Hello,

We run an underground copper mine. After a blast nobody may stand at the fresh rock face, but our geologists need some twenty overlapping photographs of it for a 3D model. We want a remotely driven inspection robot with an arm that carries the camera. We would take twelve a year.

The camera is our standard one: body 60 x 60 x 56 mm, 1/4-20 socket in its base and a 4.1 mm pin hole 15 mm behind that, lens 58 mm across and 49 mm long. The arm has to reach 800 mm from its shoulder, point the camera any way, and raise the lens 1.3 m above the ground. It will also carry other tools, on an ISO 9409-1-50-4-M6 flange, up to 5 kg on top of the camera head.

The ground is wet grit and loose rock. The robot has to clear 115 mm stones, drive at 0.8 m/s and turn on the spot in a narrow drift. The driver sits far off on the radio and must see both ways in the dark. Limits are 700 mm wide, 1,150 mm long and 140 kg, for the lift on our pickup. Please protect it to IP54.

Our chargers are for 48 V. We need 3.5 hours a shift, and batteries that we can change underground with the arm in place.

If anything fails, it must stop and the arm must not drop. We then tow it out on a rope, up to 1,200 N, perhaps with dead batteries. Hanging mesh catches aerials, so allow 100 N at the top of the radio's.

We can pay about 65,000 US dollars each, with one-off costs spread over the first twelve.

We understand that you have a general machine shop with sheet work, welding, finishing and 3D printing, and suppliers for forgings, castings, mouldings, extrusions, rubber and electronics.

Regards,
Mine technical services

**Design reasoning**

**What the rock face asks of the machine**

The hard cases are:
- the arm held level with head and 5 kg
- a turn on the spot at 140 kg
- one wheel catching the whole robot
- a 1,200 N tow on one eye
- 100 N on the aerial

Twelve a year at 65,000 dollars rules out dear tooling.

**Getting over broken rock**

1. *Four fixed, driven wheels.* Tracks grip loose rock better, but need belts, idlers and tensioners made for 24 tracks a year. Steered wheels cost hull width: at 700 mm overall, a 420 x 142 mm tyre turned 30° leaves about 225 mm between the wheels, and two facing gearboxes take 160 of that. Fixed wheels allow a 330 mm hull within 636 mm.

2. *Tyres of 420 mm.* The belly lies at 134 mm, 131 under its screw heads. A 330 mm tyre lowers that to 86, and raising the floor through the 15 mm free under the gearbox flanges gives only 101.

3. *One 75 N m gearmotor per wheel.* Each pushes 75 / 0.21 = 357 N. At 140 kg, shared evenly, and a friction of 0.8 a tyre grips with 0.8 x 1,373 N / 4 = 275 N, so on a spot turn it scrubs round before its motor stalls. At 43 rpm the speed is 0.95 m/s.

4. *Axles of 25 mm 42CrMo4 in two bearings, drawn as 6205.* The robot landing on one wheel at twice 140 kg gives 2,747 N. At the outer bearing, 36.5 mm inboard, that is 100 N m and 65 MPa. With the load at the tyre's outer edge it is 295 N m and 192 MPa, under the 750 at which tempered 42CrMo4 yields. The outer bearing then sees 2,747 x 147.5 / 40 = 10.1 kN, over its static rating of 7.8, so it must give way to a stronger one, such as an NJ 205 of the same size (27 kN). A lip seal runs on a hardened sleeve, behind a V-ring and grease.

**A hull that carries an arm**

5. *A screwed box of 6061 plate.* Sides are 8 mm, floor 6 and skid plate 3. The same plates in steel add 4,720 cm³ x 5.15 g = 24 kg, and the pieces as drawn leave only 13 under the limit.

6. *The pedestal stands over two 12 mm bulkheads.* A slipping arm brake puts 202 N m into the hull. Over 78 mm that is 2.6 kN, up on one bulkhead and down on the other. Screws take it into the side plates, and the floor helps under the one that is pressed down.

7. *Two decks and a hatch.* The pedestal sits on a strip of frame between the decks, so both lift with the arm in place. Two 48 V packs stand under the hatch; the rear one lifts out, then the front one slides back.

8. *The same nose at both ends*, with camera, lamp and two range sensors, so the robot backs out as it drove in.

**Six joints in two sizes**

9. *Six axes*, because the camera needs any position and any direction. Links of 430 and 390 mm, plus 66 to the flange, reach 886 mm. The shoulder stands at 526 mm, which puts the lens at 526 + 886 + 155 = 1,567 mm.

10. *Three large joints and three small.* The shoulder needs an estimated 127 N m, still to be tested. Large joints in the wrist too would add about 8 kg at 0.85 m, or 67 N m.

| | Large | Small |
|---|---|---|
| Worst load, tool centred at the flange's face | 127 N m | 13 N m |
| Motor x 101 x 0.75 | 1.9 → 144 N m | 0.25 → 19 N m |
| Gear, average | 140 N m | 14 N m |
| Brake x 101 | 2 → 202 N m | 0.4 → 40 N m |
| Flexspline screws' grip | 280 N m | 47 N m |

The wrist's load is √(993² + 860²) = 1,314 kg mm, from head, payload and last joint. The large grip is 0.15 x 8 x 13 kN x 18 mm. It exceeds the brake's, so a blow slips the brake first.

11. *One crossed roller bearing per output* takes tilt and thrust in 13 mm of length (10 in the wrist). Spring brakes hold every joint without power.

12. *Sand-cast A356 housings.* There are 36 of each size a year, and fewer of the small one once the first wrist joint has its own. A die at an assumed 30,000 dollars would load each robot with 2,500, so the price decides for sand.

**Keeping the camera clean and connected**

13. *A closed drum, 170 mm across with a 2.5 mm wall.* The lens looks through 4 mm toughened glass with a ring lamp round it. Six tie rods draw the end plates on.

14. *Head cables outside the arm.* Arm power and bus run through the hollow joints, but the wrist tubes have a 5 mm bore and the head's two cables are 6.5 mm each. They are tied along the links with slack at each joint. The price is that the wrist can't use its full turns.

**Power and stopping**

15. *Two packs in parallel.* The rails draw 26 + 26 + 15 + 6 = 73 A at most; one pack gives 50, two give 100.

16. *One stop chain.* Two buttons and a radio contact open a safety relay, which cuts the drives and drops all brakes. A key switch lifts the wheel brakes for towing, fed from a socket if the packs are dead.

**How the pieces are made**

- Housings and elbow: sand cast, then machined. The housings' ports taper 1°.
- Hull plates, pedestal, cradle: cut and milled 6061, open to straight tools.
- Decks, noses, mast, trays: cut from 5052 sheet by laser or router, then bent or welded where needed.
- Arm tubes and ends, drum, flanges, shafts, axles, hubs: turned. Bonded laps have 0.05 mm of room a side.
- Caps, cover rings, cable guides: sintered PA12, which needs no mould.
- Gaskets and guard rings: cut from flat sheet, so they are plain outlines.
- Bought: wheels, gearmotors, gear sets, frameless motors, bearings, brakes, encoders, packs, electronics, cameras.

**Order of assembly**

1. Fit axles, gearmotors and drivers to the side plates on the bench.
2. Dowel and screw the hull, bedded in sealant; add floor units and noses.
3. Fit top frame, trays, pedestal and foot, then the decks, the front one with its mast on, and the packs.
4. Mount the wheels.
5. Build and test each joint; join the arm from the base outward, plugging leads as it grows.
6. Close the caps, mount the sealed head and tie its cables.

For service, the trays lift out through the top frame. A joint's gear comes out from the front, its brake and board from the rear.

**Check against the brief**

- Width: met, 636 mm over the tyres. Length: met, 1,008 mm over the camera guards. Both hold with the arm parked above the hull.
- Mass: to be weighed. The estimate is 115 kg; the pieces as drawn add up to 127.
- Stones: 131 mm unloaded, with 16 to spare. A tyre of just its nominal 16 inches takes 7 of them; the squash is to be measured. Speed: met by calculation, 0.95 m/s. Turning: torque suffices, to be tested. The tyres sweep at most 2 x √(318² + 478²) = 1,148 mm; please tell us your drift's width.
- Reach and lens height: met, 886 and 1,567 mm. The arm can't use its full ranges here: the mast holds the base to -140° and 135°, and hull and tyres limit the shoulder.
- Pointing: six axes allow any direction; whether the head cables' slack does so in every pose is to be tested.
- Flange: bolt circle, recess, dowel and the rim's width met, for one tool at a time. The joint is 70 mm across, where the standard's rim has 63, so the flange is turned down to 63 over its last 16 mm. The tool socket starts 3.5 mm behind the face; a tool that reaches further over the rim needs a notch there. A tool together with the head: missed. The camera head covers the flange, so the two need a plate between them, whose shape and weight are still to be worked out. To clear the drum's end plates, a tool 63 mm wide must sit (174 + 63) / 2 = 119 mm off the axis. Payload of 5 kg on top of the head: missed. With its centre at the flange's face the wrist uses 13 of 14 N m; 50 mm further out it would need 15. A real tool's centre lies beyond the face, and beside the head it is 119 mm off the axis too. That makes √((993 + 250)² + (860 + 595)²) = 1,914 kg mm, or 18.8 N m, where the motor gives 19. So the first wrist joint needs the next larger gear and motor, which makes it a third size, still to be designed. The second sees √(1,243² + 595²) = 1,378 kg mm, or 13.5 of 14 N m, before the plate's own weight, and is to be tested. That leaves the plate 49 kg mm, or half a kilo at 100 mm; a heavier one calls for a larger gear here too. The weight that the larger joint and the plate add has to fit in what the shoulder has left with the tool there: 13 - 5 x 9.81 x 0.129 = 6.7 N m. An error of 5% in the estimated 127 would use that up, so the arm must be weighed first. If they don't fit, the shoulder must grow as well.
- Standing with the arm sideways: 115 kg x 9.81 x 0.247 m = 279 N m against 133 on level ground, with a tool beside the head. Slopes are to be tested.
- Camera: fits, its lens 9 mm behind the glass. Twenty overlapping photographs: sharpness and glare are to be tested. Sight both ways: a camera and a 1,200 lm lamp at each end; how far they show the drift is to be tested. Radio range in the drift: to be tested.
- IP54: to be tested.
- 48 V: met by the packs, but they are lithium-ion; please tell us your chargers' type and end voltage. 3.5 hours: to be tested; 960 Wh allows 274 W on average, and electronics, lamps and released brakes take about 200. If wheels and arm need more than the other 74, the packs must be larger.
- Battery change with the arm on: met with the arm parked clear of the hatch, after eight hatch screws and two strap screws.
- Holding the arm: met by calculation, with brakes of 202 and 40 N m against 133 and 19 with a tool beside the head. Stopping at any failure: lost power drops every brake; a lost radio link or a hung computer must do so too, which isn't shown yet. Stopping on a slope: to be tested. Towing dead: needs a 24 V pack on the socket; the gearboxes' drag is to be tested. Nobody may bring pack, key and rope to a fresh face, so the robot trails a rope from its rear eye on every run in. We deliver the rope with the robot, rated for 1,200 N and as long as your longest run in, which you must tell us. Somebody at the rope's safe end must haul it in as the robot backs out, or the tyres run over it. With locked wheels it skids on level ground at 0.8 x 1,373 = 1,098 N, but a friction of 1,200 / 1,373 = 0.87 would already take the whole 1,200. The friction on your ground, rough ground, and keeping the rope off the tyres, are to be tested. If it won't skid, the wheel brakes need a release worked from afar.
- Tow: the eye is rated 2,256 N; the nearest two M5 wall screws see 42 MPa in shear, where even stainless A2-70 bears 260. Met there for a straight pull; a slanting rope and the end wall's flex are to be tested.
- Aerial: 100 N x 203 mm gives 48 MPa in the 6 mm mast cover, which yields at 193. The 3 mm deck's flex is to be tested.
- Price: not costed, which must be done before you order. Sand castings, bent sheet, sintered caps and bought drives serve it; making our own joints is the main risk.
- Without suspension a wheel can lift on rough rock. Whether the other three carry it on is still open; if they don't, one axle must rock.

The model that follows doesn't yet have the stronger wrist, the stronger wheel bearings or the plate that carries a tool together with the head. We won't release the robot to you before all three are done, and they, the trailing rope, the flange's rim and the stop at a lost radio link or a hung computer are tried.

design.py (build123d, millimetres) builds the pieces and their assembly, and ends with product, the parts list, where each made piece names the folder of its shop programs. Its other words: bodies: what moves as one, the first standing still; joins: how the copies of a body hold; joints: a tree, each at 0 in the pose drawn; couples: gears, screws, belts and cables; rolls: how it runs on the floor; cables: drawn only; order: each copy with the way it comes from, and how far; show: about six seconds of the product at work; along: threaded on before the wire is fixed; yearly: how many are made in a year; spec: the ratings, loads, sizes and flows of such a product; drives: what moves each axis; tools: tool points with their payload; unit: two parts of one bought reducer or screw. Part 1 of 6:

FILE: design.py
import math
from dataclasses import dataclass
from functools import cache

from build123d import *

# Mine inspection robot: a skid-steer carrier (x right, y forward) with a six-axis arm and a sealed camera drum.

# ---------------------------------------------------------------- hull
HULL_W = 330
HULL_REAR = -410
HULL_FRONT = 370
BELLY_Z = 134
SKID_T = 3
FLOOR_T = 6
SIDE_T = 8
SIDE_H = 199
END_T = 10
END_SET_BACK = 3
BULKHEAD_T = 12
FRAME_T, FRAME_LEDGE, FRAME_CORNER, GASKET_INSET = 10, 22, 8, 14
DECK_SPANS = ((HULL_REAR, 8), (144, HULL_FRONT))  # both decks come off with the arm in place
FOAM_T, FOAM_GAP = 3, 2  # gaskets and pads are drawn as cut, and squeezed to the gap
SHEET_T = 3  # deck, trays and mast; bent over a radius of one thickness
LIP_W, LIP_ANGLE, LIP_FLAT = 312, 70, 15
HULL_L = HULL_FRONT - HULL_REAR
HULL_Y = (HULL_FRONT + HULL_REAR) / 2
INNER_W = HULL_W - 2 * SIDE_T
FLOOR_Z = BELLY_Z + SKID_T + FLOOR_T
WALL_TOP = FLOOR_Z + SIDE_H
DECK_UNDER = WALL_TOP + FRAME_T
DECK_Z = DECK_UNDER + SHEET_T
SIDE_X = (HULL_W - SIDE_T) / 2
END_FACE_YS = (HULL_REAR + END_SET_BACK, HULL_FRONT - END_SET_BACK)
END_YS = (END_FACE_YS[0] + END_T / 2, END_FACE_YS[1] - END_T / 2)
END_SCREW_ZS = (165, 220, 275, 330)
BULKHEAD_SCREW_ZS = (272, 330)
BULKHEAD_LEG_W, BULKHEAD_BEAM_Z = 150, 252
BULKHEAD_WINDOW, BULKHEAD_WINDOW_Z = (110, 140), 238
RIM_SCREW_YS = [HULL_Y + 120 * k for k in range(-3, 4)]
RIM_SCREW_X = 90
SEAM_SCREW_XS, SEAM_SCREW_IN = (-135, -45, 45, 135), 8
SKID_SCREWS = [(x, HULL_Y + y) for x in (-125, 125) for y in (-340, 0, 340)]
HULL_DOWEL, HULL_DOWEL_OUT, END_DOWEL_X, END_DOWEL_Z, BULKHEAD_DOWEL_X = (4, 10), 3.5, 130, 248, 60  # in the walls' edges
FLOOR_LEDGE = 2  # the floor stands out under the side plates to take the countersinks

HATCH_SIZE, HATCH_T, HATCH_Y = (284, 208), 10, -130
HATCH_OPENING = (236, 172)
HATCH_SCREWS = [(x, y) for x in (-131, 0, 131) for y in (-95, 0, 95) if x or y]
HATCH_SPACER, HATCH_NUT_HOLE, HATCH_NUT_THREAD = (4.3, 8), 6.4, 7.5
KNOB_AT = (0, -32)
VENT_AT = (0, -282)
STOP_AT = (-126, 186)
ISOLATOR_AT = (-124, 82)
CHARGE_AT = (124, 82)
ARM_GLAND_AT = (-89, 82)
HEAD_GLANDS = [(6, 183), (34, 183)]  # close ahead of the pedestal
MAST_GLAND_AT, RELEASE_GLAND_AT = (13, 316), (-13, 316)  # under the mast
ROOF_GLAND_Y = -350

# ---------------------------------------------------------------- nose, the same at both ends
PANEL_T, VISOR_T = 2, 4
NOSE_HALF, FLANGE_HALF = 102, 156
NOSE_SCREW_XS = (114, 147)
LAMP_Z, EYE_X, EYE_Z = 203, 128, 234
SONAR_X, SONAR_Z = 82, 282
CAMERA_Z, CAMERA_SIZE, CAMERA_FLANGE_T = 296, (76, 66), 14
CAMERA_BODY = (54, 48, 44)
CAMERA_SCREWS = [(-33.5, -2), (33.5, -2), (-31, -28), (31, -28)]
CAMERA_NOTCH, CAMERA_SCREW_SUNK = 56, 2
GUARD_T, GUARD_X, GUARD_SPLAY, GUARD_Z, GUARD_PROUD, GUARD_RISE, GUARD_L = 3, 57, 21, 263, 24, 12, 80
POST_T, POST_W, POST_X, POST_OUT, POST_TOP = 4, 48, 121, 15, 422
RIB_L, RIB_TOP = 26, 374
ROOF_CAMERA_Z, ROOF_SCREW_X, ROOF_SCREW_Z, ROOF_SCREW_SUNK = 378, 15, 396, 3.5
END_GLANDS = [(-48, 290), (48, 290), (-75, LAMP_Z)]  # left sonar, right sonar and camera, lamp
TWIN_WAY, MAST_WAYS = 2.6, [(3, 0), (-1.5, -2.5), (-1.5, 2.5)]  # the cables' places in a gland's insert


@dataclass(frozen=True)
class Panel:
    """A hat-shaped panel: how far it stands out, its square edge, its sloping edge at the face, that edge's slope, and its screws' height."""
    out: float
    square_z: float
    slope_z: float
    slope: float
    screw_z: float


SENSOR_PANEL = Panel(out=94, square_z=254, slope_z=303, slope=13, screw_z=289)
LAMP_PANEL = Panel(out=67, square_z=252, slope_z=168, slope=-15, screw_z=185)

BEZEL_D, BEZEL_T, BEZEL_WINDOW, LAMP_PCD = 58, 7, 27, 46
LENS_D, LENS_T, LAMP_BOSS = 36, 3, 28
LAMP_BODY_D, LAMP_BODY_L, LAMP_LEAD_X, LAMP_SLEEVE = 54, 22, 11, (4, 5, 15)

# ---------------------------------------------------------------- wheels
TYRE_D, TYRE_W, TREAD_H, TREAD_PITCHES = 420, 142, 11, 26
TRACK, WHEELBASE = 494, 536
RIM_D, RIM_W, RIM_T = 203, 108, 2.5  # 8 x 4.25 inch rim
WHEEL_PCD, HUB_PILOT, HUB_D = 100, 60, 122
AXLE_Z = TYRE_D / 2
AXLE_YS = (-WHEELBASE / 2, WHEELBASE / 2)
# The axle unit is measured outward from the side plate's outer face
AXLE_D, AXLE_LAND, AXLE_THREAD, AXLE_IN, AXLE_END = 25, 30, 16, -70, 134
AXLE_BEARING_D, AXLE_BEARING_W, AXLE_BEARING_ZS = 52, 15, (-2, 38)  # 6205
AXLE_SEAL_Z, AXLE_SEAL_W = 55, 7
SLEEVE_D, SLEEVE_ZS, SLEEVE_GRIP = 35, (54, 64.8), 0.03  # the seal's track, of hardened stainless steel
SKIRT_D, SKIRT_L, V_RING_W, V_RING_H, V_RING_GRIP = 87, 7, 9, 6, 3  # VA-70; the skirt's end is its counterface of 86
AXLE_PILOT, AXLE_PILOT_L, AXLE_FLANGE_D, AXLE_FLANGE_T, AXLE_PCD = 62, 4.5, 104, 8, 88
AXLE_BARREL_D, AXLE_BARREL_L = 68, 63
CIRCLIP_T, CIRCLIP_GROOVE = 1.2, 23.9  # DIN 471
KEY_W, KEY_H, KEY_L, KEY_SUNK, KEY_ZS = 8, 7, 32, 4, (-40, 85)  # DIN 6885 A
HUB_Z, HUB_L, HUB_FACE, HUB_FLANGE_T, DISC_T = 65, 40, 95, 10, 4
AXLE_WASHER = (17, 40, 6)  # DIN 7349
GEAR_AXIS, GEARMOTOR_L = -42, 230

# ---------------------------------------------------------------- inside the hull, all
BATTERY_SIZE = (130, 80, 170)  # each of two packs; the rear one lifts out past the shoulder, and the front one then slides back
BATTERY_TRAY_L, BATTERY_FLANGE_X, BATTERY_STRAP_X, BATTERY_STRAP_W = 196, 94, 84, 40
BATTERY_WALL_H, BATTERY_STOP, BATTERY_PAD_X, BATTERY_PAD_W = 116, (110, 17.5, 6), 48, 20
BATTERY_STOP_XS, BATTERY_STOP_YS = (-40, 40), (-89, 89)
BATTERY_TRAY_SCREWS = [(x, y) for x in BATTERY_STOP_XS for y in BATTERY_STOP_YS]
TRAY_Z, TRAY_W, TRAY_SCREW_X, TRAY_SCREW_Y = 266, 280, 134, 55  # both trays lift out through the top frame
TRAY_SCREWS = [(x, y) for x in (-TRAY_SCREW_X, TRAY_SCREW_X) for y in (-TRAY_SCREW_Y, TRAY_SCREW_Y)]
RAIL_L, RAIL_LEG, RAIL_SCREW_Y, RAIL_SCREW_Z = 130, 30, 40, 21
COMPUTER_TRAY_Y, COMPUTER_TRAY_L = -312, 140
POWER_TRAY_Y, POWER_TRAY_L = 257, 160
DRIVER_SIZE, DRIVER_BASE, DRIVER_Y, DRIVER_Z = (134, 66, 30), (160, 72, 4), -140, 304
DRIVER_SCREWS = [(y, z) for y in (-74, 74) for z in (-26, 26)]
BUFFER_H = 10


@dataclass(frozen=True)
class Unit:
    """A bought box: size, place on its tray or the floor, and the holes in its feet."""
    size: tuple
    at: tuple
    feet: tuple


FOOT_T = 3
ARM_CONTROLLER = Unit((128, 140, 47), (0, POWER_TRAY_Y), ((-50, -77), (50, -77), (-50, 77), (50, 77)))
CONVERTER = Unit((100, 90, 38), (0, -325), ((-57, -30), (57, -30), (-57, 30), (57, 30)))
BREAKER = Unit((44, 50, 40), (-93, -356), ((0, -32), (0, 32)))
IMU = Unit((36, 36, 18), (0, 82), ((-25, 0), (25, 0)))
COMPUTER = Unit((140, 104, 46), (-42, 0), ((-78, -40), (78, -40), (-78, 40), (78, 40)))
NETWORK_SWITCH = Unit((76, 96, 30), (95, 0), ((0, -55), (0, 55)))
FUSE = Unit((30, 70, 28), (-34, -21), ((0, -42), (0, 42)))
SERVICE_FUSE = Unit((20, 56, 28), (-66, -21), ((0, -35), (0, 35)))
CONTACTORS = [Unit((44, 44, 48), (x, -41), ((0, -29), (0, 29))) for x in (10, 60)]
BUS_BLOCK = Unit((36, 80, 48), (108, -16), ((0, -47), (0, 47)))
SAFETY_RELAY = Unit((90, 45, 40), (35, 45), ((-52, 0), (52, 0)))
PLUG_BLOCK = Unit((70, 26, 24), (-75, 58), ((-42, 0), (42, 0)))  # every lead from the front deck plugs into it

# ---------------------------------------------------------------- mast and pedestal
MAST_W, MAST_REAR, MAST_L, MAST_H, MAST_RETURN = 150, 274, 92, 222, 26
MAST_SCREW_X, MAST_SCREW_ZS = 62, (16, 80, 144, 193, 208)
MAST_DOOR, MAST_DOOR_T, MAST_DOOR_Z, MAST_DOOR_RIM = 92, 2, 95, 16  # over a hand hole for the leads
MAST_FOOT_SCREWS = [(x, y) for x in (-50, 50) for y in (23, 69)]
MAST_BASE_T, MAST_COVER_T, MAST_OPENING, MAST_LAMP_WAY = 6, 6, 60, 16
RELEASE_X, RELEASE_Z, PANEL_HOLE = 30, 115, 22.3  # the brake release switch and its socket, in the mast's front wall
MAST_STOP_Y = 62  # a second stop button stands on the lid, outside the shoulder's sweep and over the tyres
ANTENNA_SIZE, ANTENNA_Z = (87, 30, 236), 546
ANTENNA_SCREWS = [(x, z) for x in (-25, 25) for z in (16, 75)]
ANTENNA_TONGUE = (70, 290)  # the mast's cover runs up behind the antenna
WORK_LAMP_Y, WORK_LAMP_Z, LAMP_BRACKET_W, LAMP_BRACKET_OUT, LAMP_BRACKET_IN = 316, 541, 64, 30, 30
LAMP_BRACKET_SCREWS = (-20, 20)

ARM_Y, SHOULDER_Z = 82, 526
PEDESTAL_W, PEDESTAL_TOP, PEDESTAL_NOTCH, PEDESTAL_NOTCH_H = 102, 426, 80, 17
PEDESTAL_BOLTS = [(x, y) for x in (-24, 0, 24) for y in (-39, 39)]
PEDESTAL_BORE, FOOT_DOWEL_R = 36, 31  # the spigot centres the foot, and one dowel in a radial slot sets its turn
FOOT_DOWEL, FOOT_DOWEL_OUT, FOOT_SLOT_PLAY = (6, 16), 8, 1
FOOT_BOLTS = [(x, y) for x in (-45.5, 45.5) for y in (-40, 40)]  # through the flange into the pedestal's cheeks
FOOT_D, FOOT_FLANGE_T, FOOT_BOSS, FOOT_PILOT_L = 136, 18, 78, 3
FOOT_SOCKET_Z, FOOT_WELL, FOOT_WELL_Z = 9, 40, 2
FOOT_CONNECTOR, FOOT_CONNECTOR_X, FOOT_CONNECTOR_SCREW_Y, EAR_T = (14, 10, 14), -8, 9, 1.5  # on the well's floor
BULKHEAD_YS = sorted({ARM_Y + y for x, y in PEDESTAL_BOLTS})


# ---------------------------------------------------------------- arm joints
# A joint's z is its axis, output toward +z; the side port that takes the next output lies along +x at z = 0.
# Pairs are (from, to) along z; screws are (thread, length, count, circle); dowels are (diameter, length, count) on the boss screws' circle.
COVER_T = 1.5


class LARGE:
    """Base, shoulder and elbow."""
    name = "Large"
    d, front, rear, rear_slope, cap_end, cap_round, cap_wall = 110, 58, -54, 0, -72, 6, 2.5
    port_d, port_face, socket_d, socket_l, cover_w, port_screw_z = 106, 64, 90, 11, 8.9, 4.2
    nose_d, nose_z, port_seal, port_seal_z = 87, 6.5, (84.5, 1.5), 9
    clamp_end, guard_t, reach = 65, 3, 68.2  # reach: where the next port's face lies
    guard_sheet = 2.5  # the guard ring runs clear of the clamp ring
    roller_bore, roller_d, roller_z, backing_bore, backing_t = 60, 90, (46, 59), 82, 2
    neck_d, output_seal_d, output_seal_w, well_d, well_z, well_cone, flange_way = 70, 78, 5, 70, 67, 6, 24
    spline_d, spline_pilot, spline_z, carrier_t, pilot_l = 85, 66, (28, 38), 5.5, 2
    cup_d, cup_t, boss_d, boss_bore, boss_z = 63.5, 0.7, 46, 22, (6, 11)
    gear_room, cup_room, web_rear, winding_floor, winding_room_w = 85.6, 80, -6.5, -2, 16  # the motor's end turns lie in a groove in the web
    shaft_d, journal_d, tail_d, shaft_bore, shaft_end, tube_d, tube_bore = 20, 17, 16, 13, -44.5, 12, 10
    ball_d, ball_w, ball_ring, front_ball_z, rear_ball_z = 26, 5, 19.9, 41, -36  # 6803
    tube_ball_d, tube_ball_w = 18, 4  # 6701
    seal_d, seal_w = 26, 4
    stator_d, stator_bore, rotor_bore, stack_z, winding_l, winding_d = 85, 63, 51, (-27, -9), 5.5, 80
    rear_room, plate_d, plate_z = 101, 100, (-39, -35)
    brake_d, brake_bore, brake_end, disc_d, disc_t, square, square_d, motor_ring_bore = 80, 44, -53, 62, 3.5, 43, 48, 23
    reader_t, spacer_l, board_d, board_hole, board_t = 1.6, 3, 82, 18, 1.6
    way_w, way_floor, way_end, way_notch, lead_r, sleeve = 14, 44, (12, -34), 14, 37.5, (5, 7)
    cap_seal, cap_seat, cap_boss, cap_angle = (103, 2), -60.8, 7, 0
    boss_screws, spline_screws, flange_screws, clamp_screws = (6, 18, 8, 36), (4, 12, 12, 75), (5, 20, 8, 46), (4, 12, 8, 100)
    # The boss screws are class 12.9, drawn to 13 kN each: at a friction of 0.15 they hold 280 N m, and the brake slips at 202
    boss_dowels, hub_grip, tube_screw_l = (4, 10, 4), 0.04, 5
    port_screws, plate_screws, cap_screws = (3, 12, 12, port_d - 2 * COVER_T), (4, 10, 4, 93), (3, 25, 3, 93)
    brake_screws, board_screws = (3, 12, 3, 71), (3, 10, 3, 71)
    # The motor's 1.9 N m give 144 N m at an efficiency of 0.75; the gear bears an average of 140 and peaks of 204; the peak takes 19 A
    rated, peak = 140, 180
    # On the drive board: the sockets' mouths, the way that the motor's looks, and the holes of the lead through the tube
    plug_z, supply_r, bus_socket, motor_socket, motor_way = 2.6, 31, (33, -11.5), (-8, -23.6), -60
    lead_holes = {"GND": (15.5, -15), "+48V": (10, -18), "WRISTS": (4.5, -20), "BUS_A": (4.5, -13.5), "BUS_B": (1.5, -14.5)}
    phase_d, brake_socket = 2.2, ((8, -33), 180)


class SMALL:
    """The three wrist joints."""
    name = "Small"
    d, front, rear, rear_slope, cap_end, cap_round, cap_wall = 70, 41, -28, 11, -42, 4, 2
    port_d, port_face, socket_d, socket_l, cover_w, port_screw_z = 67, 43, 55, 9, 7.8, 3.7
    nose_d, nose_z, port_seal, port_seal_z = 53, 5.4, (50.5, 1.5), 7.3
    clamp_end, guard_t, reach = 47, 2, 49.2
    guard_sheet = 1.5
    roller_bore, roller_d, roller_z, backing_bore, backing_t = 30, 55, (32, 42), 47, 1.5
    neck_d, output_seal_d, output_seal_w, well_d, well_z, well_cone, flange_way = 40, 47, 4, 40, 47.5, 4.5, 16
    spline_d, spline_pilot, spline_z, carrier_t, pilot_l = 50, 38, (20, 26), 4, 1.7
    cup_d, cup_t, boss_d, boss_bore, boss_z = 35.6, 0.5, 27, 13, (2.5, 5.5)
    gear_room, cup_room, web_rear, winding_floor, winding_room_w = 50.6, 48, -4.5, -2, 8
    shaft_d, journal_d, tail_d, shaft_bore, shaft_end, tube_d, tube_bore = 12, 10, 9, 7, -25, 6, 5
    ball_d, ball_w, ball_ring, front_ball_z, rear_ball_z = 19, 5, 12.9, 29.5, -21.3  # 6800
    tube_ball_d, tube_ball_w = 10, 3  # MR106
    seal_d, seal_w = 16, 3
    stator_d, stator_bore, rotor_bore, stack_z, winding_l, winding_d = 50, 35, 26, (-15, -7), 4, 46
    rear_room, plate_d, plate_z = 62.6, 62, (-23, -20)
    brake_d, brake_bore, brake_end, disc_d, disc_t, square, square_d, motor_ring_bore = 48, 28, -31, 37, 2, 26.5, 30, 13
    reader_t, spacer_l, board_d, board_hole, board_t = 1, 2, 49, 11, 1.6
    way_w, way_floor, way_end, way_notch, lead_r, sleeve = 16, 26.5, (0, -18.3), 22, 22.1, (3.5, 5)
    cap_seal, cap_seat, cap_boss, cap_angle = (65, 1.5), -36.6, 5.4, 60
    boss_screws, spline_screws, flange_screws, clamp_screws = (3, 12, 8, 21), (2.5, 8, 12, 44), (3, 12, 8, 23.5), (3, 8, 8, 62.5)
    # The boss screws are class 12.9, drawn to 3.7 kN each
    boss_dowels, hub_grip, tube_screw_l = (3, 6, 4), 0.03, 4
    port_screws, plate_screws, cap_screws = (2.5, 8, 6, port_d - 2 * COVER_T), (2.5, 8, 4, 56.4), (2.5, 16, 3, 56.4)
    brake_screws, board_screws = (2.5, 8, 3, 42), (2.5, 8, 3, 42)
    # The motor's 0.25 N m give 19 N m; the gear bears an average of 14 and peaks of 36; the peak takes 5.1 A
    rated, peak = 14, 36
    plug_z, supply_r, motor_socket, motor_way = 1.4, 21.7, (0, -15), -90
    lead_holes = {"GND": (10.3, -4.8), "+48V": (10.3, 4.8), "BUS_A": (10.3, 1.4), "BUS_B": (10.3, -1.4)}
    phase_d = 1.5


GEAR_RATIO = 101  # size 100:1 with the flexspline held and the ring as output
TOOL_CAP_END, TOOL_CAP_BOSS = -56, (14, 2)  # the last joint's cap is deeper, and has a boss in its middle
TOOL_SUPPLY, TOOL_SUPPLY_SCREW_Y, TOOL_SUPPLY_BOSS, TOOL_SUPPLY_SCREW = (22, 28, 9), 18, (5.5, 6), (2.2, 6.5)  # in that cap
CAP_LINE_D = 88
DRAFT = 1  # the housings' ports taper to leave the sand
FIT, PLATE_FIT = 0.04, 0.1  # a spigot, and a rear plate, is this much under its bore
BOND = 0.05  # room for adhesive
SLIP = 0.02  # play of a fit that is pushed together by hand
DOWEL_ROOM = 0.1  # of a hole that goes over one of several dowels
SEAT = 0.01  # a bearing's seat is this much tight
NIP = 0.25  # a clamp stands this far off its housing, so that its screws bear on the bearing
CLAMP_CORD, CLAMP_CHAMFER = 1.5, 1.85  # an O-ring in a chamfer round the bearing closes that gap
BOSS_RING_T, BOSS_RING_RIM = 2, 2.3
TUBE_SCREW, TUBE_SCREW_ANGLES = 3, (0, 90)  # set screws that hold the cable tube in the ring carrier
DISC_PLAY = 0.06  # on the brake hub's flats
CLIP_ANGLE, CLIP_HOLE_Z = 160, 0  # a large housing's tapped hole for a cable clip lies in its web
BRAKE_GAP = 0.15  # on each side of the released disc
CAP_BOSS_GAP = 0.4  # a cap's bosses end short, so that its screws draw the rim on to the housing
NOSE_LEAD_IN = 0.6  # at 30 degrees, for a port's O-ring
PORT_PIN, PORT_PIN_OUT, PORT_PIN_Z, PORT_PIN_ANGLE = (3, 6), 2, 2.8, 270
GROOVE_W = {1.5: 2, 2: 2.65}  # by an O-ring's cord
LEAD_IN = 0.5
EDGE_BREAK = 0.3  # on what is too long to tumble: routed round flat plates, and scraped by hand on bent ones
ROUND_FACE_SUNK = 0.15  # keeps a countersunk head's rim under a round face
LEAD_ANGLE, BRAKE_ANGLE, BOARD_ANGLE = 90, 0, 60  # round the axis: motor leads, brake screws, board screws

UPPER_ARM, FOREARM = 430, 390
UPPER_TUBE_D, UPPER_TUBE_SEAT, UPPER_FLARE = 86, 81, (8, 27, 36)  # flare: end of the collar, foot of the cone, seam
FOREARM_TUBE_D, FOREARM_TUBE_SEAT, FOREARM_FLARE = 62, 57, (4, 14, 22)
TUBE_LAP, TUBE_WALL, LAP_PIN = 25, 3, (4, 8)  # a pin clocks each lap while its adhesive cures
ELBOW_L, ELBOW_AXIS, ELBOW_ROUND, ELBOW_WALL, ELBOW_NECK_L = 90, 48, 16, 6, 100  # along the joint's axis
ELBOW_NECK = [(0, 100, 70), (22, 98, 70), (42, 90, 69), (60, 76, 67), (78, 67, 65), (ELBOW_NECK_L, 64, 64)]  # along the forearm, width, depth
ELBOW_BORE, ELBOW_BLEND = 46, 4
UPPER_TIES = [UPPER_ARM / 2 + 57 * k for k in range(-2, 3)]
FOREARM_TIES, NECK_TIE, NECK_TIE_D = (109, 292), 68, 72.4
TIE_W, TIE_T, HEAD_CABLE_D = 4.8, 1.3, 6.5
CLIP_W, CLIP_BAND, CLIP_LINING, CLIP_REACH = 12, 0.8, 1.4, 14.5  # holds the head's cables on the base joint's housing

# ---------------------------------------------------------------- head, measured from the tool face
TOOL_FACE, TOOL_PCD, TOOL_RECESS, TOOL_RIM, TOOL_SOCKET_Z = 66, 50, 31.5, 63, 57  # ISO 9409-1-50-4-M6
TOOL_SHIELD_T = 2.7  # behind its rim the flange stays as wide as the joint, over the clamp ring's screws
ADAPTER_T, COLLAR_D, COLLAR_TOP, STEM_SPIGOT = 7, 44, 19, 20
STEM_D, STEM_TOP, STEM_FLANGE_D, STEM_FLANGE_T, STEM_PCD = 28, 58, 58, 5, 44
SADDLE_SIZE = (50, 54)
DRUM_Z, DRUM_D, DRUM_BORE, DRUM_L = 155, 170, 165, 158
DRUM_PLATE_D, DRUM_PLATE_T, DRUM_SPIGOT_L, DRUM_PCD, DRUM_WELL = 174, 6, 6, 152, 140
DRUM_RIB_W, DRUM_RIB_H, DRUM_RIB_HUB, DRUM_RIB_RIM, DRUM_RIB_CORNER = 3, 1.5, 56, 144, 4.5  # the back plate has a pocket between each two screws
TIE_ROD_D = 8
WINDOW_D, WINDOW_T, WINDOW_CLEAR, WINDOW_RING_D, WINDOW_PCD = 80, 4, 68, 104, 93
CRADLE_FOOT_Z, CRADLE_W, SURVEY_CAMERA = -68, 16, (60, 60, 56)
GROMMET_BACK, GROMMET_HOLE, GROMMET_LIP, GROMMET_WAY = 56, 18, 24, 4
AERIAL_AT, TOGGLE_AT = (38, -23), (0, 64)
HEAD_CONTROLLER, HEAD_CONTROLLER_Y, HEAD_CONTROLLER_SCREW_ZS = (20, 28, 54), -46, (-22, 22)  # on the cradle's side
RING_LAMP, RING_LAMP_PCD, RING_LAMP_SUNK, RING_LAMP_NIPPLE = (108, 140, 10), 124, 3.2, 8  # round the window

# ---------------------------------------------------------------- pose
BASE_TURN, SHOULDER_LEAN, FOREARM_RISE, WRIST_DIP, HEAD_TURN = -3, 22, 32, 1.5, -41

# ================================================================ holes and sections
PITCH = {2.5: 0.45, 3: 0.5, 4: 0.7, 5: 0.8, 6: 1, 8: 1.25, 10: 1.5, 12: 1.75, 16: 2}
CLEARANCE = {2.5: 2.9, 3: 3.4, 4: 4.5, 5: 5.5, 6: 6.6, 8: 9, 10: 11}
CAP_HEAD = {2.5: (4.5, 2), 3: (5.5, 2.5), 4: (7, 3), 5: (8.5, 4), 6: (10, 5), 6.35: (9.5, 4.76), 8: (13, 6)}  # head, key
COUNTERBORE = {2.5: 5, 3: 6, 4: 7.5, 5: 9, 6: 11, 8: 14}
CLINCH = {3: (4.2, 6.3, 1.5), 4: (5.4, 7.9, 2), 5: (6.4, 8.7, 2)}  # self-clinching nut: hole, body, height
SEALING_WASHER = (4.3, 9, 0.8)
UP, DOWN = (Align.CENTER, Align.CENTER, Align.MIN), (Align.CENTER, Align.CENTER, Align.MAX)
FLIP = Rot(180, 0, 0)


@dataclass(frozen=True)
class Holes:
    """Equal holes. Each place lies on the face, with its z pointing out of it."""
    places: list
    d: float
    depth: float
    pitch: float = 0
    blind: bool = False
    counterbore: tuple = ()
    countersink: float = 0
    reamed: bool = False

    @property
    def drill_d(self):
        return round(self.d - self.pitch, 2)

    @property
    def drill_depth(self):
        return self.depth + 3 * self.pitch * self.blind


def tapped(places, thread, depth, blind=True, pitch=None):
    return Holes(places, thread, depth, pitch or PITCH[thread], blind)


def cleared(places, thread, depth, sunk=0, countersunk=False, deeper=0):
    return Holes(places, CLEARANCE[thread], depth, counterbore=(COUNTERBORE[thread], sunk) if sunk else (), countersink=(2.24 * thread + 2 * deeper) * countersunk)


def clinched(places, thread, t):
    """Holes in sheet that is too thin to tap; a self-clinching nut sits behind each."""
    return Holes(places, CLINCH[thread][0], t)


def behind(holes):
    return [place * Pos(0, 0, -holes.depth) * FLIP for place in holes.places]


def drill(*groups):
    """Takes the holes out of the part that is being built."""
    for holes in groups:
        r, core = holes.d / 2, holes.drill_d / 2
        mouth = [(r, 0)]
        if holes.counterbore:
            wide, sunk = holes.counterbore
            mouth = [(wide / 2, 0), (wide / 2, -sunk), (r, -sunk)]
        if holes.countersink:
            mouth = [(holes.countersink / 2 + 0.3, 0.3), (r, r - holes.countersink / 2)]
        end = [(r, -holes.depth), (0, -holes.depth)]
        if holes.blind:
            end[1:] = [(core, -holes.depth), (core, -holes.drill_depth)] * bool(holes.pitch) + [(0, -holes.drill_depth - 0.6 * core)]
        tool = Solid.revolve(Face(Wire.make_polygon([(x, 0, z) for x, z in [(0, mouth[0][1]), *mouth, *end]])), 360, Axis.Z)
        with Locations(*holes.places):
            add(tool, mode=Mode.SUBTRACT)


def facing(at, out, x=None):
    return Plane(origin=at, z_dir=out, x_dir=x).location


def spots(points, z=0, out=1):
    return [Pos(x, y, z) * (Location() if out > 0 else FLIP) for x, y in points]


def bolt_circle(d, count, z, out=1, start=0):
    return [Rot(0, 0, start + 360 * k / count) * spots([(d / 2, 0)], z, out)[0] for k in range(count)]


def spokes(d, count, z, start=0):
    return [Rot(0, 0, start + 360 * k / count) * Pos(d / 2, 0, z) * Rot(0, 90, 0) for k in range(count)]


def sunk(places, depth):
    return [place * Pos(0, 0, -depth) for place in places]


def outline(points):
    """A face through points (x, y); a third number chamfers that corner, or rounds it if negative."""
    with BuildSketch(mode=Mode.PRIVATE) as sketch:
        Polygon(*[p[:2] for p in points], align=None)
        for x, y, size in (p for p in points if len(p) > 2 and p[2]):
            corner = sketch.vertices().sort_by_distance((x, y, 0))[0]
            chamfer(corner, size) if size > 0 else fillet(corner, -size)
    return sketch.sketch


def half_section(profile):
    return outline([(d / 2, *rest) for d, *rest in profile])


def turn(profile, at=Location(), mode=Mode.ADD):
    """Revolves a profile of (diameter, z) into the part that is being built."""
    revolve(at * (Plane.XZ * half_section(profile)), Axis(at), mode=mode)


def ring(bore, d, z0, z1, edge=0):
    return [(bore, z0), (d, z0, edge), (d, z1, edge), (bore, z1)]


def bent(points, t):
    """Section of a sheet whose right-hand face runs through the points; inside radius t."""
    ways = [(Vector(b) - Vector(a)).normalized() for a, b in zip(points, points[1:])]
    right, left = [], []
    for point, a, b in zip(points, [ways[0], *ways], [*ways, ways[-1]]):
        across = Vector(-a.Y - b.Y, a.X + b.X) * (t / (1 + a.dot(b)))
        turning = a.cross(b).Z
        radii = (0, 0) if abs(turning) < 1e-6 else (2 * t, t) if turning > 0 else (t, 2 * t)
        right.append((*point, -radii[0]))
        left.append((point[0] + across.X, point[1] + across.Y, -radii[1]))
    return outline(right + left[::-1])


def tan(degrees):
    return math.tan(math.radians(degrees))


def polar(r, degrees):
    return r * math.cos(math.radians(degrees)), r * math.sin(math.radians(degrees))


# ================================================================ standard parts
def key_socket(flats, top, depth):
    with BuildSketch(Plane.XY.offset(top), mode=Mode.PRIVATE) as hexagon:
        RegularPolygon(flats / 2, 6, major_radius=False)
    extrude(hexagon.sketch, -depth, mode=Mode.SUBTRACT)


def hexagon(flats, z0, z1):
    with BuildSketch(Plane.XY.offset(z0), mode=Mode.PRIVATE) as flat:
        RegularPolygon(flats / 2, 6, major_radius=False)
    extrude(flat.sketch, z1 - z0)


@cache
def make_cap_screw(d, length):  # ISO 4762
    head, key = CAP_HEAD[d]
    with BuildPart() as screw:
        turn([(0, -length), (d, -length, 0.1 * d), (d, 0), (head, 0), (head, d, 0.1 * d), (0, d)])
        key_socket(key, d, 0.55 * d)
    return screw.part


@cache
def make_button_screw(d, length):  # ISO 7380
    head, key = {3: (5.7, 2), 4: (7.6, 2.5), 5: (9.5, 3), 6: (10.5, 4)}[d]
    with BuildPart() as screw:
        turn([(0, -length), (d, -length, 0.1 * d), (d, 0), (head, 0), (head, 0.1 * d), (0.72 * head, 0.42 * d), (0.45 * head, 0.55 * d), (0, 0.55 * d)])
        key_socket(key, 0.55 * d, 0.33 * d)
    return screw.part


@cache
def make_countersunk_screw(d, length):  # ISO 10642
    with BuildPart() as screw:
        turn([(0, -length), (d, -length, 0.1 * d), (d, -0.62 * d), (2.24 * d, 0), (0, 0)])
        key_socket({2.5: 1.5, 3: 2, 4: 2.5, 5: 3}[d], 0, 0.44 * d)
    return screw.part


@cache
def make_set_screw(d, length):  # ISO 4026
    with BuildPart() as screw:
        turn([(0, -length), (d, -length, 0.12 * d), (d, 0), (0, 0)])
        key_socket(d / 2, 0, d / 2)
    return screw.part


def make_tapping_screw(d, length):
    with BuildPart() as screw:
        turn([(0, -length), (0.2 * d, -length), (d, 0.8 * d - length), (d, 0), (1.9 * d, 0), (1.9 * d, 0.8 * d, -0.3 * d), (0, 0.8 * d)])
        with Locations((0, 0, 0.8 * d), Pos(0, 0, 0.8 * d) * Rot(0, 0, 90)):
            Box(d, 0.2 * d, 0.8 * d, mode=Mode.SUBTRACT)
    return screw.part


def make_wheel_bolt():  # ISO 4017 M10 x 16
    with BuildPart() as bolt:
        turn([(0, -16), (10, -16, 0.8), (10, 0), (0, 0)])
        hexagon(16, 0, 6.4)
    return bolt.part


@cache
def make_nut(d, flats, height):
    with BuildPart() as nut:
        hexagon(flats, 0, height)
        Hole(d / 2)
    return nut.part


def make_axle_nut():  # ISO 7040 M16
    with BuildPart() as nut:
        hexagon(24, 0, 14.8)
        turn([(0, 14.8), (22.6, 14.8), (22.6, 19.6, 1.7), (0, 19.6)])
        Hole(AXLE_THREAD / 2)
    return nut.part


@cache
def make_ring(bore, d, length):
    """Washers, spacers, dowels and plain discs."""
    with BuildPart() as piece:
        turn(ring(bore, d, 0, length))
    return piece.part


@cache
def make_clinch_nut(d):
    hole, body, height = CLINCH[d]
    with BuildPart() as nut:
        turn([(d, -0.9), (hole, -0.9), (hole, 0), (body, 0), (body, height), (d, height)])
    return nut.part


def make_hatch_nut():
    """Its closed end keeps water from following the screw."""
    with BuildPart() as nut:
        turn([(4, -0.9), (HATCH_NUT_HOLE, -0.9), (HATCH_NUT_HOLE, 0), (8, 0), (8, 2), (5.2, 2), (5.2, 10.3, 0.5), (0, 10.3), (0, HATCH_NUT_THREAD), (4, HATCH_NUT_THREAD)])
    return nut.part


@cache
def make_o_ring(bore, cord):
    with BuildPart() as seal:
        Torus((bore + cord) / 2, cord / 2)
    return seal.part


@cache
def make_bearing_ring(bore, d, width, edge=0.3):
    with BuildPart() as race:
        turn(ring(bore, d, 0, width, edge))
    return race.part


@cache
def make_lip_seal(shaft, d, width):
    back = 0.3 * width
    with BuildPart() as seal:
        turn([(shaft, 0), (d, 0, 0.2), (d, width), (d - back, width), (d - back, back), (shaft + back, back), (shaft + back, 0.7 * width), (shaft, 0.7 * width)])
    return seal.part


def make_key():
    with BuildPart() as key:
        with BuildSketch():
            SlotOverall(KEY_L, KEY_W)
        extrude(amount=KEY_H)
    return key.part


def make_circlip():
    with BuildPart() as clip:
        turn(ring(CIRCLIP_GROOVE, 30, 0, CIRCLIP_T))
        with Locations((14, 0, 0)):
            Box(10, 3, 10, mode=Mode.SUBTRACT)
    return clip.part


def make_eye_bolt():  # DIN 580 M10
    with BuildPart() as eye:
        turn([(0, -17), (10, -17, 0.8), (10, 0), (25, 0), (25, 4), (15, 9), (0, 9)])
        with Locations(Pos(0, 0, 22.5) * Rot(90, 0, 0)):
            Torus(17.5, 4.9)
    return eye.part


def make_gland(cable_d, ways=((0, 0),), d=16):
    """Drawn shut on its cables."""
    flats, height, thread = {8: (11, 16, 6), 16: (19, 23, 8)}[d]
    with BuildPart() as body:
        turn([(0, -thread), (d, -thread, 0.5), (d, 0.3 * height), (flats - 0.4, 0.3 * height), (flats - 0.4, height, -0.2 * flats), (0, height)])
        hexagon(flats, 0, 0.24 * height)
        hexagon(flats, 0.3 * height, 0.7 * height)
        with Locations(*ways):
            Hole(cable_d / 2)
    return body.part


GROMMET_WALL = (DRUM_D - DRUM_BORE) / 2 + 0.5


def make_grommet():
    """Seals round each of the head's two cables."""
    wall, lip, hole = GROMMET_WALL, GROMMET_LIP, GROMMET_HOLE
    with BuildPart() as grommet:
        turn([(0, -3), (lip, -3, -1.5), (lip, 0), (hole, 0), (hole, wall), (lip, wall), (lip, wall + 3, -1.5), (0, wall + 3)])
        with Locations((-GROMMET_WAY, 0), (GROMMET_WAY, 0)):
            Hole(HEAD_CABLE_D / 2)
    return grommet.part


def make_cable_stop(apart):
    """A tie drawn tight round the head's two cables alone. The one inside the drum takes their pull."""
    with BuildPart() as tie:
        with BuildSketch():
            SlotCenterToCenter(apart, HEAD_CABLE_D + 2 * TIE_T)
            with Locations((0, HEAD_CABLE_D / 2)):
                Rectangle(8, 5, align=(Align.CENTER, Align.MIN))
            SlotCenterToCenter(apart, HEAD_CABLE_D, mode=Mode.SUBTRACT)
        extrude(amount=TIE_W)
    return tie.part


CLIP_EYE = (-CLIP_REACH, HEAD_CABLE_D + CLIP_BAND + CLIP_LINING)


def make_cable_clip():
    """A lined P-clip, drawn shut on the head's two cables; its screw stands on z."""
    with BuildPart() as clip:
        with BuildSketch(Plane.XZ):
            with Locations(CLIP_EYE):
                Circle(CLIP_EYE[1])
            with Locations((-CLIP_REACH, 0)):
                Rectangle(CLIP_REACH + CLIP_W / 2, 2 * CLIP_BAND, align=Align.MIN)
            with Locations(CLIP_EYE):
                Circle(HEAD_CABLE_D, mode=Mode.SUBTRACT)
        extrude(amount=CLIP_W / 2, both=True)
        drill(cleared(spots([(0, 0)], 2 * CLIP_BAND), 5, 2 * CLIP_BAND))
    return clip.part


def make_eared_box(size, screw_y, hole, ear_z=0):
    """A small bought unit with a screw ear on each side."""
    with BuildPart() as box:
        Box(*size, align=UP)
        fillet(box.edges().filter_by(Axis.Z), 1.5)
        with BuildSketch(Plane.XY.offset(ear_z)):
            SlotCenterToCenter(2 * screw_y, 2 * hole, rotation=90)
            circles([(0, -screw_y), (0, screw_y)], hole)
        extrude(amount=EAR_T)
    return box.part


@cache
def make_cable_tie(d):
    """Drawn tight round a tube of that diameter and the head's two cables, which lie at +x."""
    with BuildPart() as tie:
        for grow, mode in ((TIE_T, Mode.ADD), (0, Mode.SUBTRACT)):
            r, small = d / 2 + grow, HEAD_CABLE_D + grow
            far = (d + HEAD_CABLE_D) / 2 - 1
            spread = math.degrees(math.acos((r - small) / far))
            x, y = polar(small, spread)
            with BuildSketch():
                Circle(r)
                with Locations((far, 0)):
                    Circle(small)
                Polygon(polar(r, -spread), (far + x, -y), (far + x, y), polar(r, spread), align=None)
            extrude(amount=TIE_W / 2, both=True, mode=mode)
        with Locations((0, -d / 2 - 3, 0)):
            Box(8, 5, 7.5)
    return tie.part


# ================================================================ arm joint
def screw_circle(screws, z, out=1, start=None):
    thread, length, count, d = screws
    return bolt_circle(d, count, z, out, 180 / count if start is None else start)


def head_room(screws):
    return screws[0] + 0.2


def port_frame(j):
    """On the port's face, z into the socket."""
    return facing((j.port_face, 0, 0), (-1, 0, 0), (0, 1, 0))


def port_spokes(j, d, z):
    count = j.port_screws[2]
    return spokes(d, count, z, start=180 / count * (count % 4 == 0))


def port_holes(j, frame):
    """Close holes: these screws work in shear."""
    thread, length, count, d = j.port_screws
    return Holes([frame * p for p in port_spokes(j, d, j.port_screw_z)], thread + 0.1, (d - j.socket_d) / 2 + 0.5, countersink=2.24 * thread + 2 * ROUND_FACE_SUNK)


def port_pin(j, face, d):
    return spokes(d, 1, face + PORT_PIN_Z, PORT_PIN_ANGLE)[0]


def spigot_holes(j, face):
    thread, length, count, d = j.port_screws
    engaged = length + ROUND_FACE_SUNK - (d - j.socket_d) / 2
    return [tapped(port_spokes(j, j.socket_d, face + j.port_screw_z), thread, round(engaged + 1.6 * PITCH[thread], 1)),
            Holes([port_pin(j, face, j.socket_d)], PORT_PIN[0], PORT_PIN[1] - PORT_PIN_OUT + 0.5, blind=True, reamed=True)]


def groove(seal, middle):
    """From, to and root diameter of an O-ring's groove."""
    bore, cord = seal
    return middle - GROOVE_W[cord] / 2, middle + GROOVE_W[cord] / 2, bore


def grooved(d, z0, z1, root):
    return [(d, z0), (root, z0), (root, z1), (d, z1)]


def spigot(j, face):
    """From the port's face to the spigot's end. The O-ring lies on a smaller nose, so that it passes the socket's screw holes untouched."""
    step, nose = face + j.nose_z - 0.2, j.nose_d - FIT
    return [(j.socket_d - FIT, step, 0.2), (nose, step), *grooved(nose, *groove(j.port_seal, face + j.port_seal_z)), (nose, face + j.socket_l, 0.3), (j.well_d, face + j.socket_l)]


def socket_profile(j):
    """From a port's face to the floor of its socket."""
    return [(j.socket_d, 0, LEAD_IN), (j.socket_d, j.nose_z), (j.nose_d + 2 * NOSE_LEAD_IN, j.nose_z), (j.nose_d, j.nose_z + NOSE_LEAD_IN / tan(30)), (j.nose_d, j.socket_l)]


PIN_SLOT_W, PIN_SLOT_DEEP = PORT_PIN[0] + FIT, PORT_PIN_Z + 2


def pin_slot_ends(j, frame):
    return [frame * Pos(*polar(d / 2, PORT_PIN_ANGLE)) for d in (j.socket_d - 6, j.port_d + 4)]


def pin_slot(j, frame):
    """The spigot's pin slides into it, and lines up the screw holes."""
    with Locations(frame * Rot(0, 0, PORT_PIN_ANGLE) * Pos(j.port_d / 2, 0, 0)):
        Box(j.port_d - j.socket_d + 2, PIN_SLOT_W, 2 * PIN_SLOT_DEEP, mode=Mode.SUBTRACT)


def socket(j, frame, stock=20):
    """Faces a port, bores its socket and cuts the seat of the cover ring."""
    seat, clear = j.port_d - 2 * COVER_T, j.port_d + 16
    turn([(0, -stock), (clear, -stock), (clear, j.cover_w), (seat, j.cover_w), (seat, 0), *socket_profile(j), (0, j.socket_l)], frame, Mode.SUBTRACT)
    pin_slot(j, frame)
    drill(port_holes(j, frame))


def rear_frame(j):
    """On the face between housing and cap."""
    return Pos(0, 0, j.rear) * Rot(0, j.rear_slope, 0)


@cache
def housing_casting(j, stock):
    """Barrel and port as they leave the sand, which parts through the axis; the port draws along +x."""
    rear = j.rear - j.d / 2 * tan(j.rear_slope)
    with BuildPart() as casting:
        turn(ring(0, j.d, rear - 10, j.front + 10))
        turn([(0, 0), (j.port_d + 2 * j.port_face * tan(DRAFT), 0), (j.port_d - 2 * stock * tan(DRAFT), j.port_face + stock), (0, j.port_face + stock)], Rot(0, 90, 0))
        fillet([e for e in casting.edges() if e.geom_type not in (GeomType.CIRCLE, GeomType.LINE)], j.d / 35)
    return casting.part


def backing_z(j):
    return j.roller_z[0] - j.backing_t


def gear_room_floor(j):
    """The circular spline rests on this ledge until it is screwed to its carrier."""
    return j.spline_z[0] - 1


def winding_room(j):
    """Inside and outside diameter."""
    return j.winding_d + 1.5 - 2 * j.winding_room_w, j.winding_d + 1.5


def housing_bore(j):
    web_front, stator, ledge, seat, (hub, room) = j.boss_z[0] + 1, j.stator_d + BOND, gear_room_floor(j), j.roller_d + SLIP, winding_room(j)
    back = [(hub, j.web_rear), (hub, j.winding_floor), (room, j.winding_floor)]
    return [(0, j.front + 1), (j.roller_d + 6, j.front + 1), (j.roller_d + 6, j.front), (seat, j.front, CLAMP_CHAMFER), (seat, backing_z(j)),
            (j.gear_room, backing_z(j)), (j.gear_room, ledge), (j.cup_room, ledge), (j.cup_room, web_front), (j.boss_d, web_front), (j.boss_d, j.boss_z[0]),
            (j.shaft_d + 1, j.boss_z[0]), (j.shaft_d + 1, j.web_rear + j.seal_w), (j.seal_d, j.web_rear + j.seal_w), (j.seal_d, j.web_rear),
            *back, (room, j.stack_z[1]), (stator, j.stack_z[1]), (stator, j.plate_z[1], LEAD_IN),
            (j.plate_d, j.plate_z[1]), (j.plate_d, j.plate_z[0]), (j.rear_room, j.plate_z[0]), (j.rear_room, j.cap_end), (0, j.cap_end)]


def boss_dowels(j, z):
    """The recess alone centres the flexspline and its screws carry the torque; the dowels have room in its boss, and stop it if a blow makes it slip"""
    return bolt_circle(j.boss_screws[3], j.boss_dowels[2], z)


def housing_holes(j):
    return {"boss": tapped(screw_circle(j.boss_screws, j.boss_z[0]), j.boss_screws[0], j.boss_z[0] - j.web_rear, blind=False),
            "dowels": Holes(boss_dowels(j, j.boss_z[0]), j.boss_dowels[0], j.boss_dowels[1] - (j.boss_z[1] - j.boss_z[0]) + 0.3, blind=True, reamed=True),
            "clamp": tapped(screw_circle(j.clamp_screws, j.front), j.clamp_screws[0], j.clamp_screws[1] - 1),
            "plate": tapped(screw_circle(j.plate_screws, j.plate_z[1], -1), j.plate_screws[0], j.plate_screws[1] - 1.5)}


CLIP_SEAT = spokes(LARGE.d, 1, CLIP_HOLE_Z, CLIP_ANGLE)[0]


def clip_holes(j):
    return [tapped([CLIP_SEAT], 5, 10)] * (j is LARGE)

def make_housing(j):
    with BuildPart() as housing:
        add(housing_casting(j, 3))
        split(bisect_by=Plane.XY.offset(j.front), keep=Keep.BOTTOM)
        split(bisect_by=Plane(rear_frame(j)), keep=Keep.TOP)
        turn(housing_bore(j), mode=Mode.SUBTRACT)
        socket(j, port_frame(j))
        with BuildSketch(Plane.YZ.offset(j.way_floor)):  # cable way from the socket to the room under the cap; a lead's plug passes it
            SlotCenterPoint((j.way_end[0] / 2, j.way_end[1] / 2), (0, 0), j.way_w)
        extrude(amount=j.port_face - j.socket_l - j.way_floor, mode=Mode.SUBTRACT)
        drill(*housing_holes(j).values(), *clip_holes(j))
    return housing.part


def rotor_shaft_profile(j):
    c, seat, cam, journal, tail = 0.3, j.rotor_bore - BOND, j.spline_z[0] - 0.5, j.journal_d + SEAT, j.tail_d + j.hub_grip
    front, collar, shoulder = j.front_ball_z + j.ball_w, j.stack_z[1] + 1.5, j.rear_ball_z + j.ball_w
    return [(j.shaft_bore, j.shaft_end), (tail, j.shaft_end, c), (tail, j.rear_ball_z), (journal, j.rear_ball_z, c), (journal, shoulder),
            (j.shaft_d, shoulder), (j.shaft_d, j.stack_z[0]), (seat, j.stack_z[0], c), (seat, j.stack_z[1]), (j.rotor_bore + 2, j.stack_z[1]), (j.rotor_bore + 2, collar),
            (j.shaft_d, collar), (j.shaft_d, cam, c), (journal, cam), (journal, front, c), (j.shaft_bore, front)]


def make_rotor_shaft(j):
    with BuildPart() as shaft:
        turn(rotor_shaft_profile(j))
    return shaft.part


def carrier_top(j):
    return j.roller_z[1] - 2 - NIP


def tube_top(j):
    """The cable tube ends flush with the ring carrier's nose."""
    return j.roller_z[1] + 5


def carrier_nose(j):
    return j.tube_d + 2 * j.tube_screw_l


def ring_carrier_profile(j):
    z0, z1, ball, seat, journal = j.spline_z[1], j.spline_z[1] + j.carrier_t, j.front_ball_z + j.ball_w, j.ball_d + SLIP, j.roller_bore - SLIP
    return [(j.spline_pilot, z0, 0.3), (j.spline_d, z0, 0.3), (j.spline_d, z1, 0.3), (j.roller_bore + 7, z1), (j.roller_bore + 7, j.roller_z[0]), (journal, j.roller_z[0]),
            (journal, carrier_top(j), LEAD_IN), (carrier_nose(j), carrier_top(j)), (carrier_nose(j), tube_top(j), LEAD_IN), (j.tube_d, tube_top(j)), (j.tube_d, ball + 1, 0.3),
            (j.ball_d - 3.5, ball + 1), (j.ball_d - 3.5, ball), (seat, ball), (seat, z0 + j.pilot_l, 0.3), (j.spline_pilot, z0 + j.pilot_l)]


def spline_screw_sunk(j):
    return j.spline_screws[0] - 0.2


def tube_screws(j):
    """They stand over the output bearing, so that a key reaches them once the clamp ring is off."""
    return [spokes(carrier_nose(j), 1, j.roller_z[1] + 2, angle)[0] for angle in TUBE_SCREW_ANGLES]


def ring_carrier_holes(j):
    engaged = j.flange_screws[1] - (j.well_z - carrier_top(j))
    return {"spline": cleared(screw_circle(j.spline_screws, j.spline_z[1] + j.carrier_t), j.spline_screws[0], j.carrier_t, spline_screw_sunk(j)),
            "flange": tapped(screw_circle(j.flange_screws, carrier_top(j)), j.flange_screws[0], round(engaged + 1.2, 1)),
            "tube": tapped(tube_screws(j), TUBE_SCREW, j.tube_screw_l + 0.5, blind=False)}


def make_ring_carrier(j):
    """Carries the circular spline in the output bearing, the rotor's front bearing and the cable tube. All its fits slide, so it goes on and comes off by hand."""
    with BuildPart() as carrier:
        turn(ring_carrier_profile(j))
        drill(*ring_carrier_holes(j).values())
    return carrier.part


def backing_ring_profile(j):
    return [(j.backing_bore, backing_z(j)), (j.roller_d - PLATE_FIT, backing_z(j)), (j.roller_d - PLATE_FIT, j.roller_z[0]), (j.backing_bore, j.roller_z[0])]


def make_backing_ring(j):
    """The output bearing's shoulder, to its catalogue size; the circular spline passes where the housing's own would be."""
    with BuildPart() as backing:
        turn(backing_ring_profile(j))
    return backing.part


def output_seal_z(j):
    """The seal's back, toward the output."""
    return j.roller_z[1] + 0.3 + j.output_seal_w


def output_hub(j):
    """The part of an output that clamps the bearing's inner ring; a cone leads the seal's lip on to its hard-anodised neck."""
    z = j.roller_z[1]
    return [(j.flange_way, z - 2), (j.roller_bore - FIT, z - 2, 0.3), (j.roller_bore - FIT, z), (j.neck_d - 2, z), (j.neck_d, z + 1.5), (j.neck_d, j.clamp_end + 0.3)]


def output_flange_profile(j):
    return [*output_hub(j), (j.socket_d - FIT, j.clamp_end + 0.3), *spigot(j, j.reach), (j.well_d, j.well_z, j.well_cone), (j.flange_way, j.well_z)]


def flange_screw_holes(j):
    return cleared(screw_circle(j.flange_screws, j.well_z), j.flange_screws[0], j.well_z - j.roller_z[1] + 2)


def make_output_flange(j):
    with BuildPart() as flange:
        turn(output_flange_profile(j))
        drill(flange_screw_holes(j), *spigot_holes(j, j.reach))
    return flange.part


def clamp_seal_z(j):
    return j.front + NIP - 0.55


def clamp_ring_profile(j):
    """A thin shield stands before the seal."""
    shield = j.neck_d + 0.6
    return [(j.output_seal_d, j.roller_z[1], 0.3), (j.roller_d + FIT, j.roller_z[1]), (j.roller_d + FIT, j.front + NIP, 0.2), (j.d, j.front + NIP), (j.d, j.clamp_end, 0.3),
            (shield, j.clamp_end), (shield, output_seal_z(j)), (j.output_seal_d, output_seal_z(j))]


def clamp_ring_holes(j):
    return cleared(screw_circle(j.clamp_screws, j.clamp_end), j.clamp_screws[0], j.clamp_end - j.front, head_room(j.clamp_screws))


def make_clamp_ring(j):
    with BuildPart() as clamp:
        turn(clamp_ring_profile(j))
        drill(clamp_ring_holes(j))
    return clamp.part


def encoder_face(j):
    return j.brake_end + 0.8


def cable_tube_profile(j):
    return ring(j.tube_bore, j.tube_d - FIT, encoder_face(j), tube_top(j))


def cable_tube_mouths(j):
    return Holes([Pos(0, 0, tube_top(j)), Pos(0, 0, encoder_face(j)) * FLIP], j.tube_bore, 1, countersink=(j.tube_bore + j.tube_d) / 2)


def make_cable_tube(j):
    """Leads the cables through the rotor, and brings the output's angle to the rear encoder; with its bearing and its encoder ring it slides in from the rear as one spindle."""
    with BuildPart() as tube:
        turn(cable_tube_profile(j))
        drill(cable_tube_mouths(j))
    return tube.part


def way_angle(j):
    return math.degrees(math.asin(j.way_end[0] / (j.rear_room / 2 - 3)))


def notch(j, r, angle, width):
    """A round-ended notch from radius r outward, through the part that is being built."""
    with BuildSketch(mode=Mode.PRIVATE) as slot:
        SlotCenterPoint(polar(r + j.d / 2, angle), polar(r, angle), width)
    extrude(slot.sketch, j.d, both=True, mode=Mode.SUBTRACT)


def rear_plate_notches(j):
    return [((j.brake_d + j.way_notch) / 2, way_angle(j), j.way_notch), (j.lead_r, LEAD_ANGLE, j.sleeve[1])]


def rear_plate_profile(j):
    z0, z1 = j.plate_z
    hub, lip = j.rear_ball_z + j.ball_w, j.rear_ball_z - 0.5
    return [(j.ball_d - 4, z0), (j.plate_d - PLATE_FIT, z0, 0.3), (j.plate_d - PLATE_FIT, z1, LEAD_IN), (j.ball_d + 5, z1), (j.ball_d + 5, hub), (j.ball_d + SLIP, hub, 0.3), (j.ball_d + SLIP, lip), (j.ball_d - 4, lip)]


def rear_plate_holes(j):
    z0, z1 = j.plate_z
    return [cleared(screw_circle(j.plate_screws, z0, -1), j.plate_screws[0], z1 - z0),
            tapped(screw_circle(j.cap_screws, z0, -1, j.cap_angle), j.cap_screws[0], z1 - z0, blind=False),
            tapped(screw_circle(j.brake_screws, z0, -1, BRAKE_ANGLE), j.brake_screws[0], z1 - z0, blind=False)]


def make_rear_plate(j):
    """Holds the rotor's rear bearing; its back is the brake's friction face."""
    with BuildPart() as plate:
        turn(rear_plate_profile(j))
        drill(*rear_plate_holes(j))
        for cut in rear_plate_notches(j):
            notch(j, *cut)
    return plate.part


def make_lead_sleeve(j):
    """Keeps the motor's leads off the edges of the rear plate and the brake."""
    r, angle, width = rear_plate_notches(j)[1]
    with BuildPart() as sleeve:
        turn(ring(j.sleeve[0], width - 0.1, j.brake_end, j.plate_z[1]), Pos(*polar(r, angle)))
    return sleeve.part


def board_z(j):
    """The drive board's face toward the motor."""
    return j.brake_end - j.reader_t - j.spacer_l


def board_holes(j):
    thread, length, count, d = j.board_screws
    return [polar(d / 2, -BOARD_ANGLE - 360 * k / count) for k in range(count)]


def board_notch(j):
    r, angle, width = rear_plate_notches(j)[1]
    return r, -angle, width


def board_frame(j):
    return Pos(0, 0, board_z(j)) * FLIP


def port_side(j):
    """On the drive board, x toward the cable way."""
    return Rot(0, 0, -way_angle(j))


def board_sockets(j):
    """Each socket's mouth and the way that it looks. No two are alike."""
    sockets = {"supply": (polar(j.supply_r, -way_angle(j)), -way_angle(j)), "motor": (j.motor_socket, j.motor_way)}
    if j is LARGE:
        sockets |= {"bus": (tuple((port_side(j) * Pos(*j.bus_socket)).position)[:2], -way_angle(j)), "brake": j.brake_socket}
    return sockets


def drive_board_outline(j):
    r, angle, width = board_notch(j)
    with BuildSketch(mode=Mode.PRIVATE) as plan:
        Circle(j.board_d / 2)
        Circle(j.board_hole / 2, mode=Mode.SUBTRACT)
        SlotCenterPoint(polar(r + j.d / 2, angle), polar(r, angle), width, mode=Mode.SUBTRACT)
        circles(board_holes(j), j.board_screws[0] + 0.2)
    return plan.sketch


def lead_hole_d(j, net):
    return 0.6 if "BUS" in net else 3 if j is LARGE and net != "WRISTS" else 1.75


def make_drive_board(j):
    with BuildPart() as board:
        extrude(drive_board_outline(j), j.board_t)
        drill(*[Holes(spots([place], j.board_t), lead_hole_d(j, net), j.board_t) for net, place in j.lead_holes.items()])
    return board.part


def make_cable_guide(j):
    """A bell mouth between reader and board. It stands still, and is narrower than the tube, so the leads bend over it and not over the turning steel."""
    under, pilot, flange, bore = board_z(j), j.board_hole - 0.4, j.board_hole + 1.5 * j.spacer_l, j.tube_bore - 0.4
    lip = under - j.board_t
    with BuildPart() as guide:
        turn([(bore, j.brake_end, -0.5), (pilot, j.brake_end), (pilot, under + j.spacer_l - 0.1), (flange, under + j.spacer_l - 0.1), (flange, under + 0.1), (pilot, under + 0.1),
              (pilot, lip), (bore, lip, 0.8 - (pilot - bore) / 2)])
    return guide.part
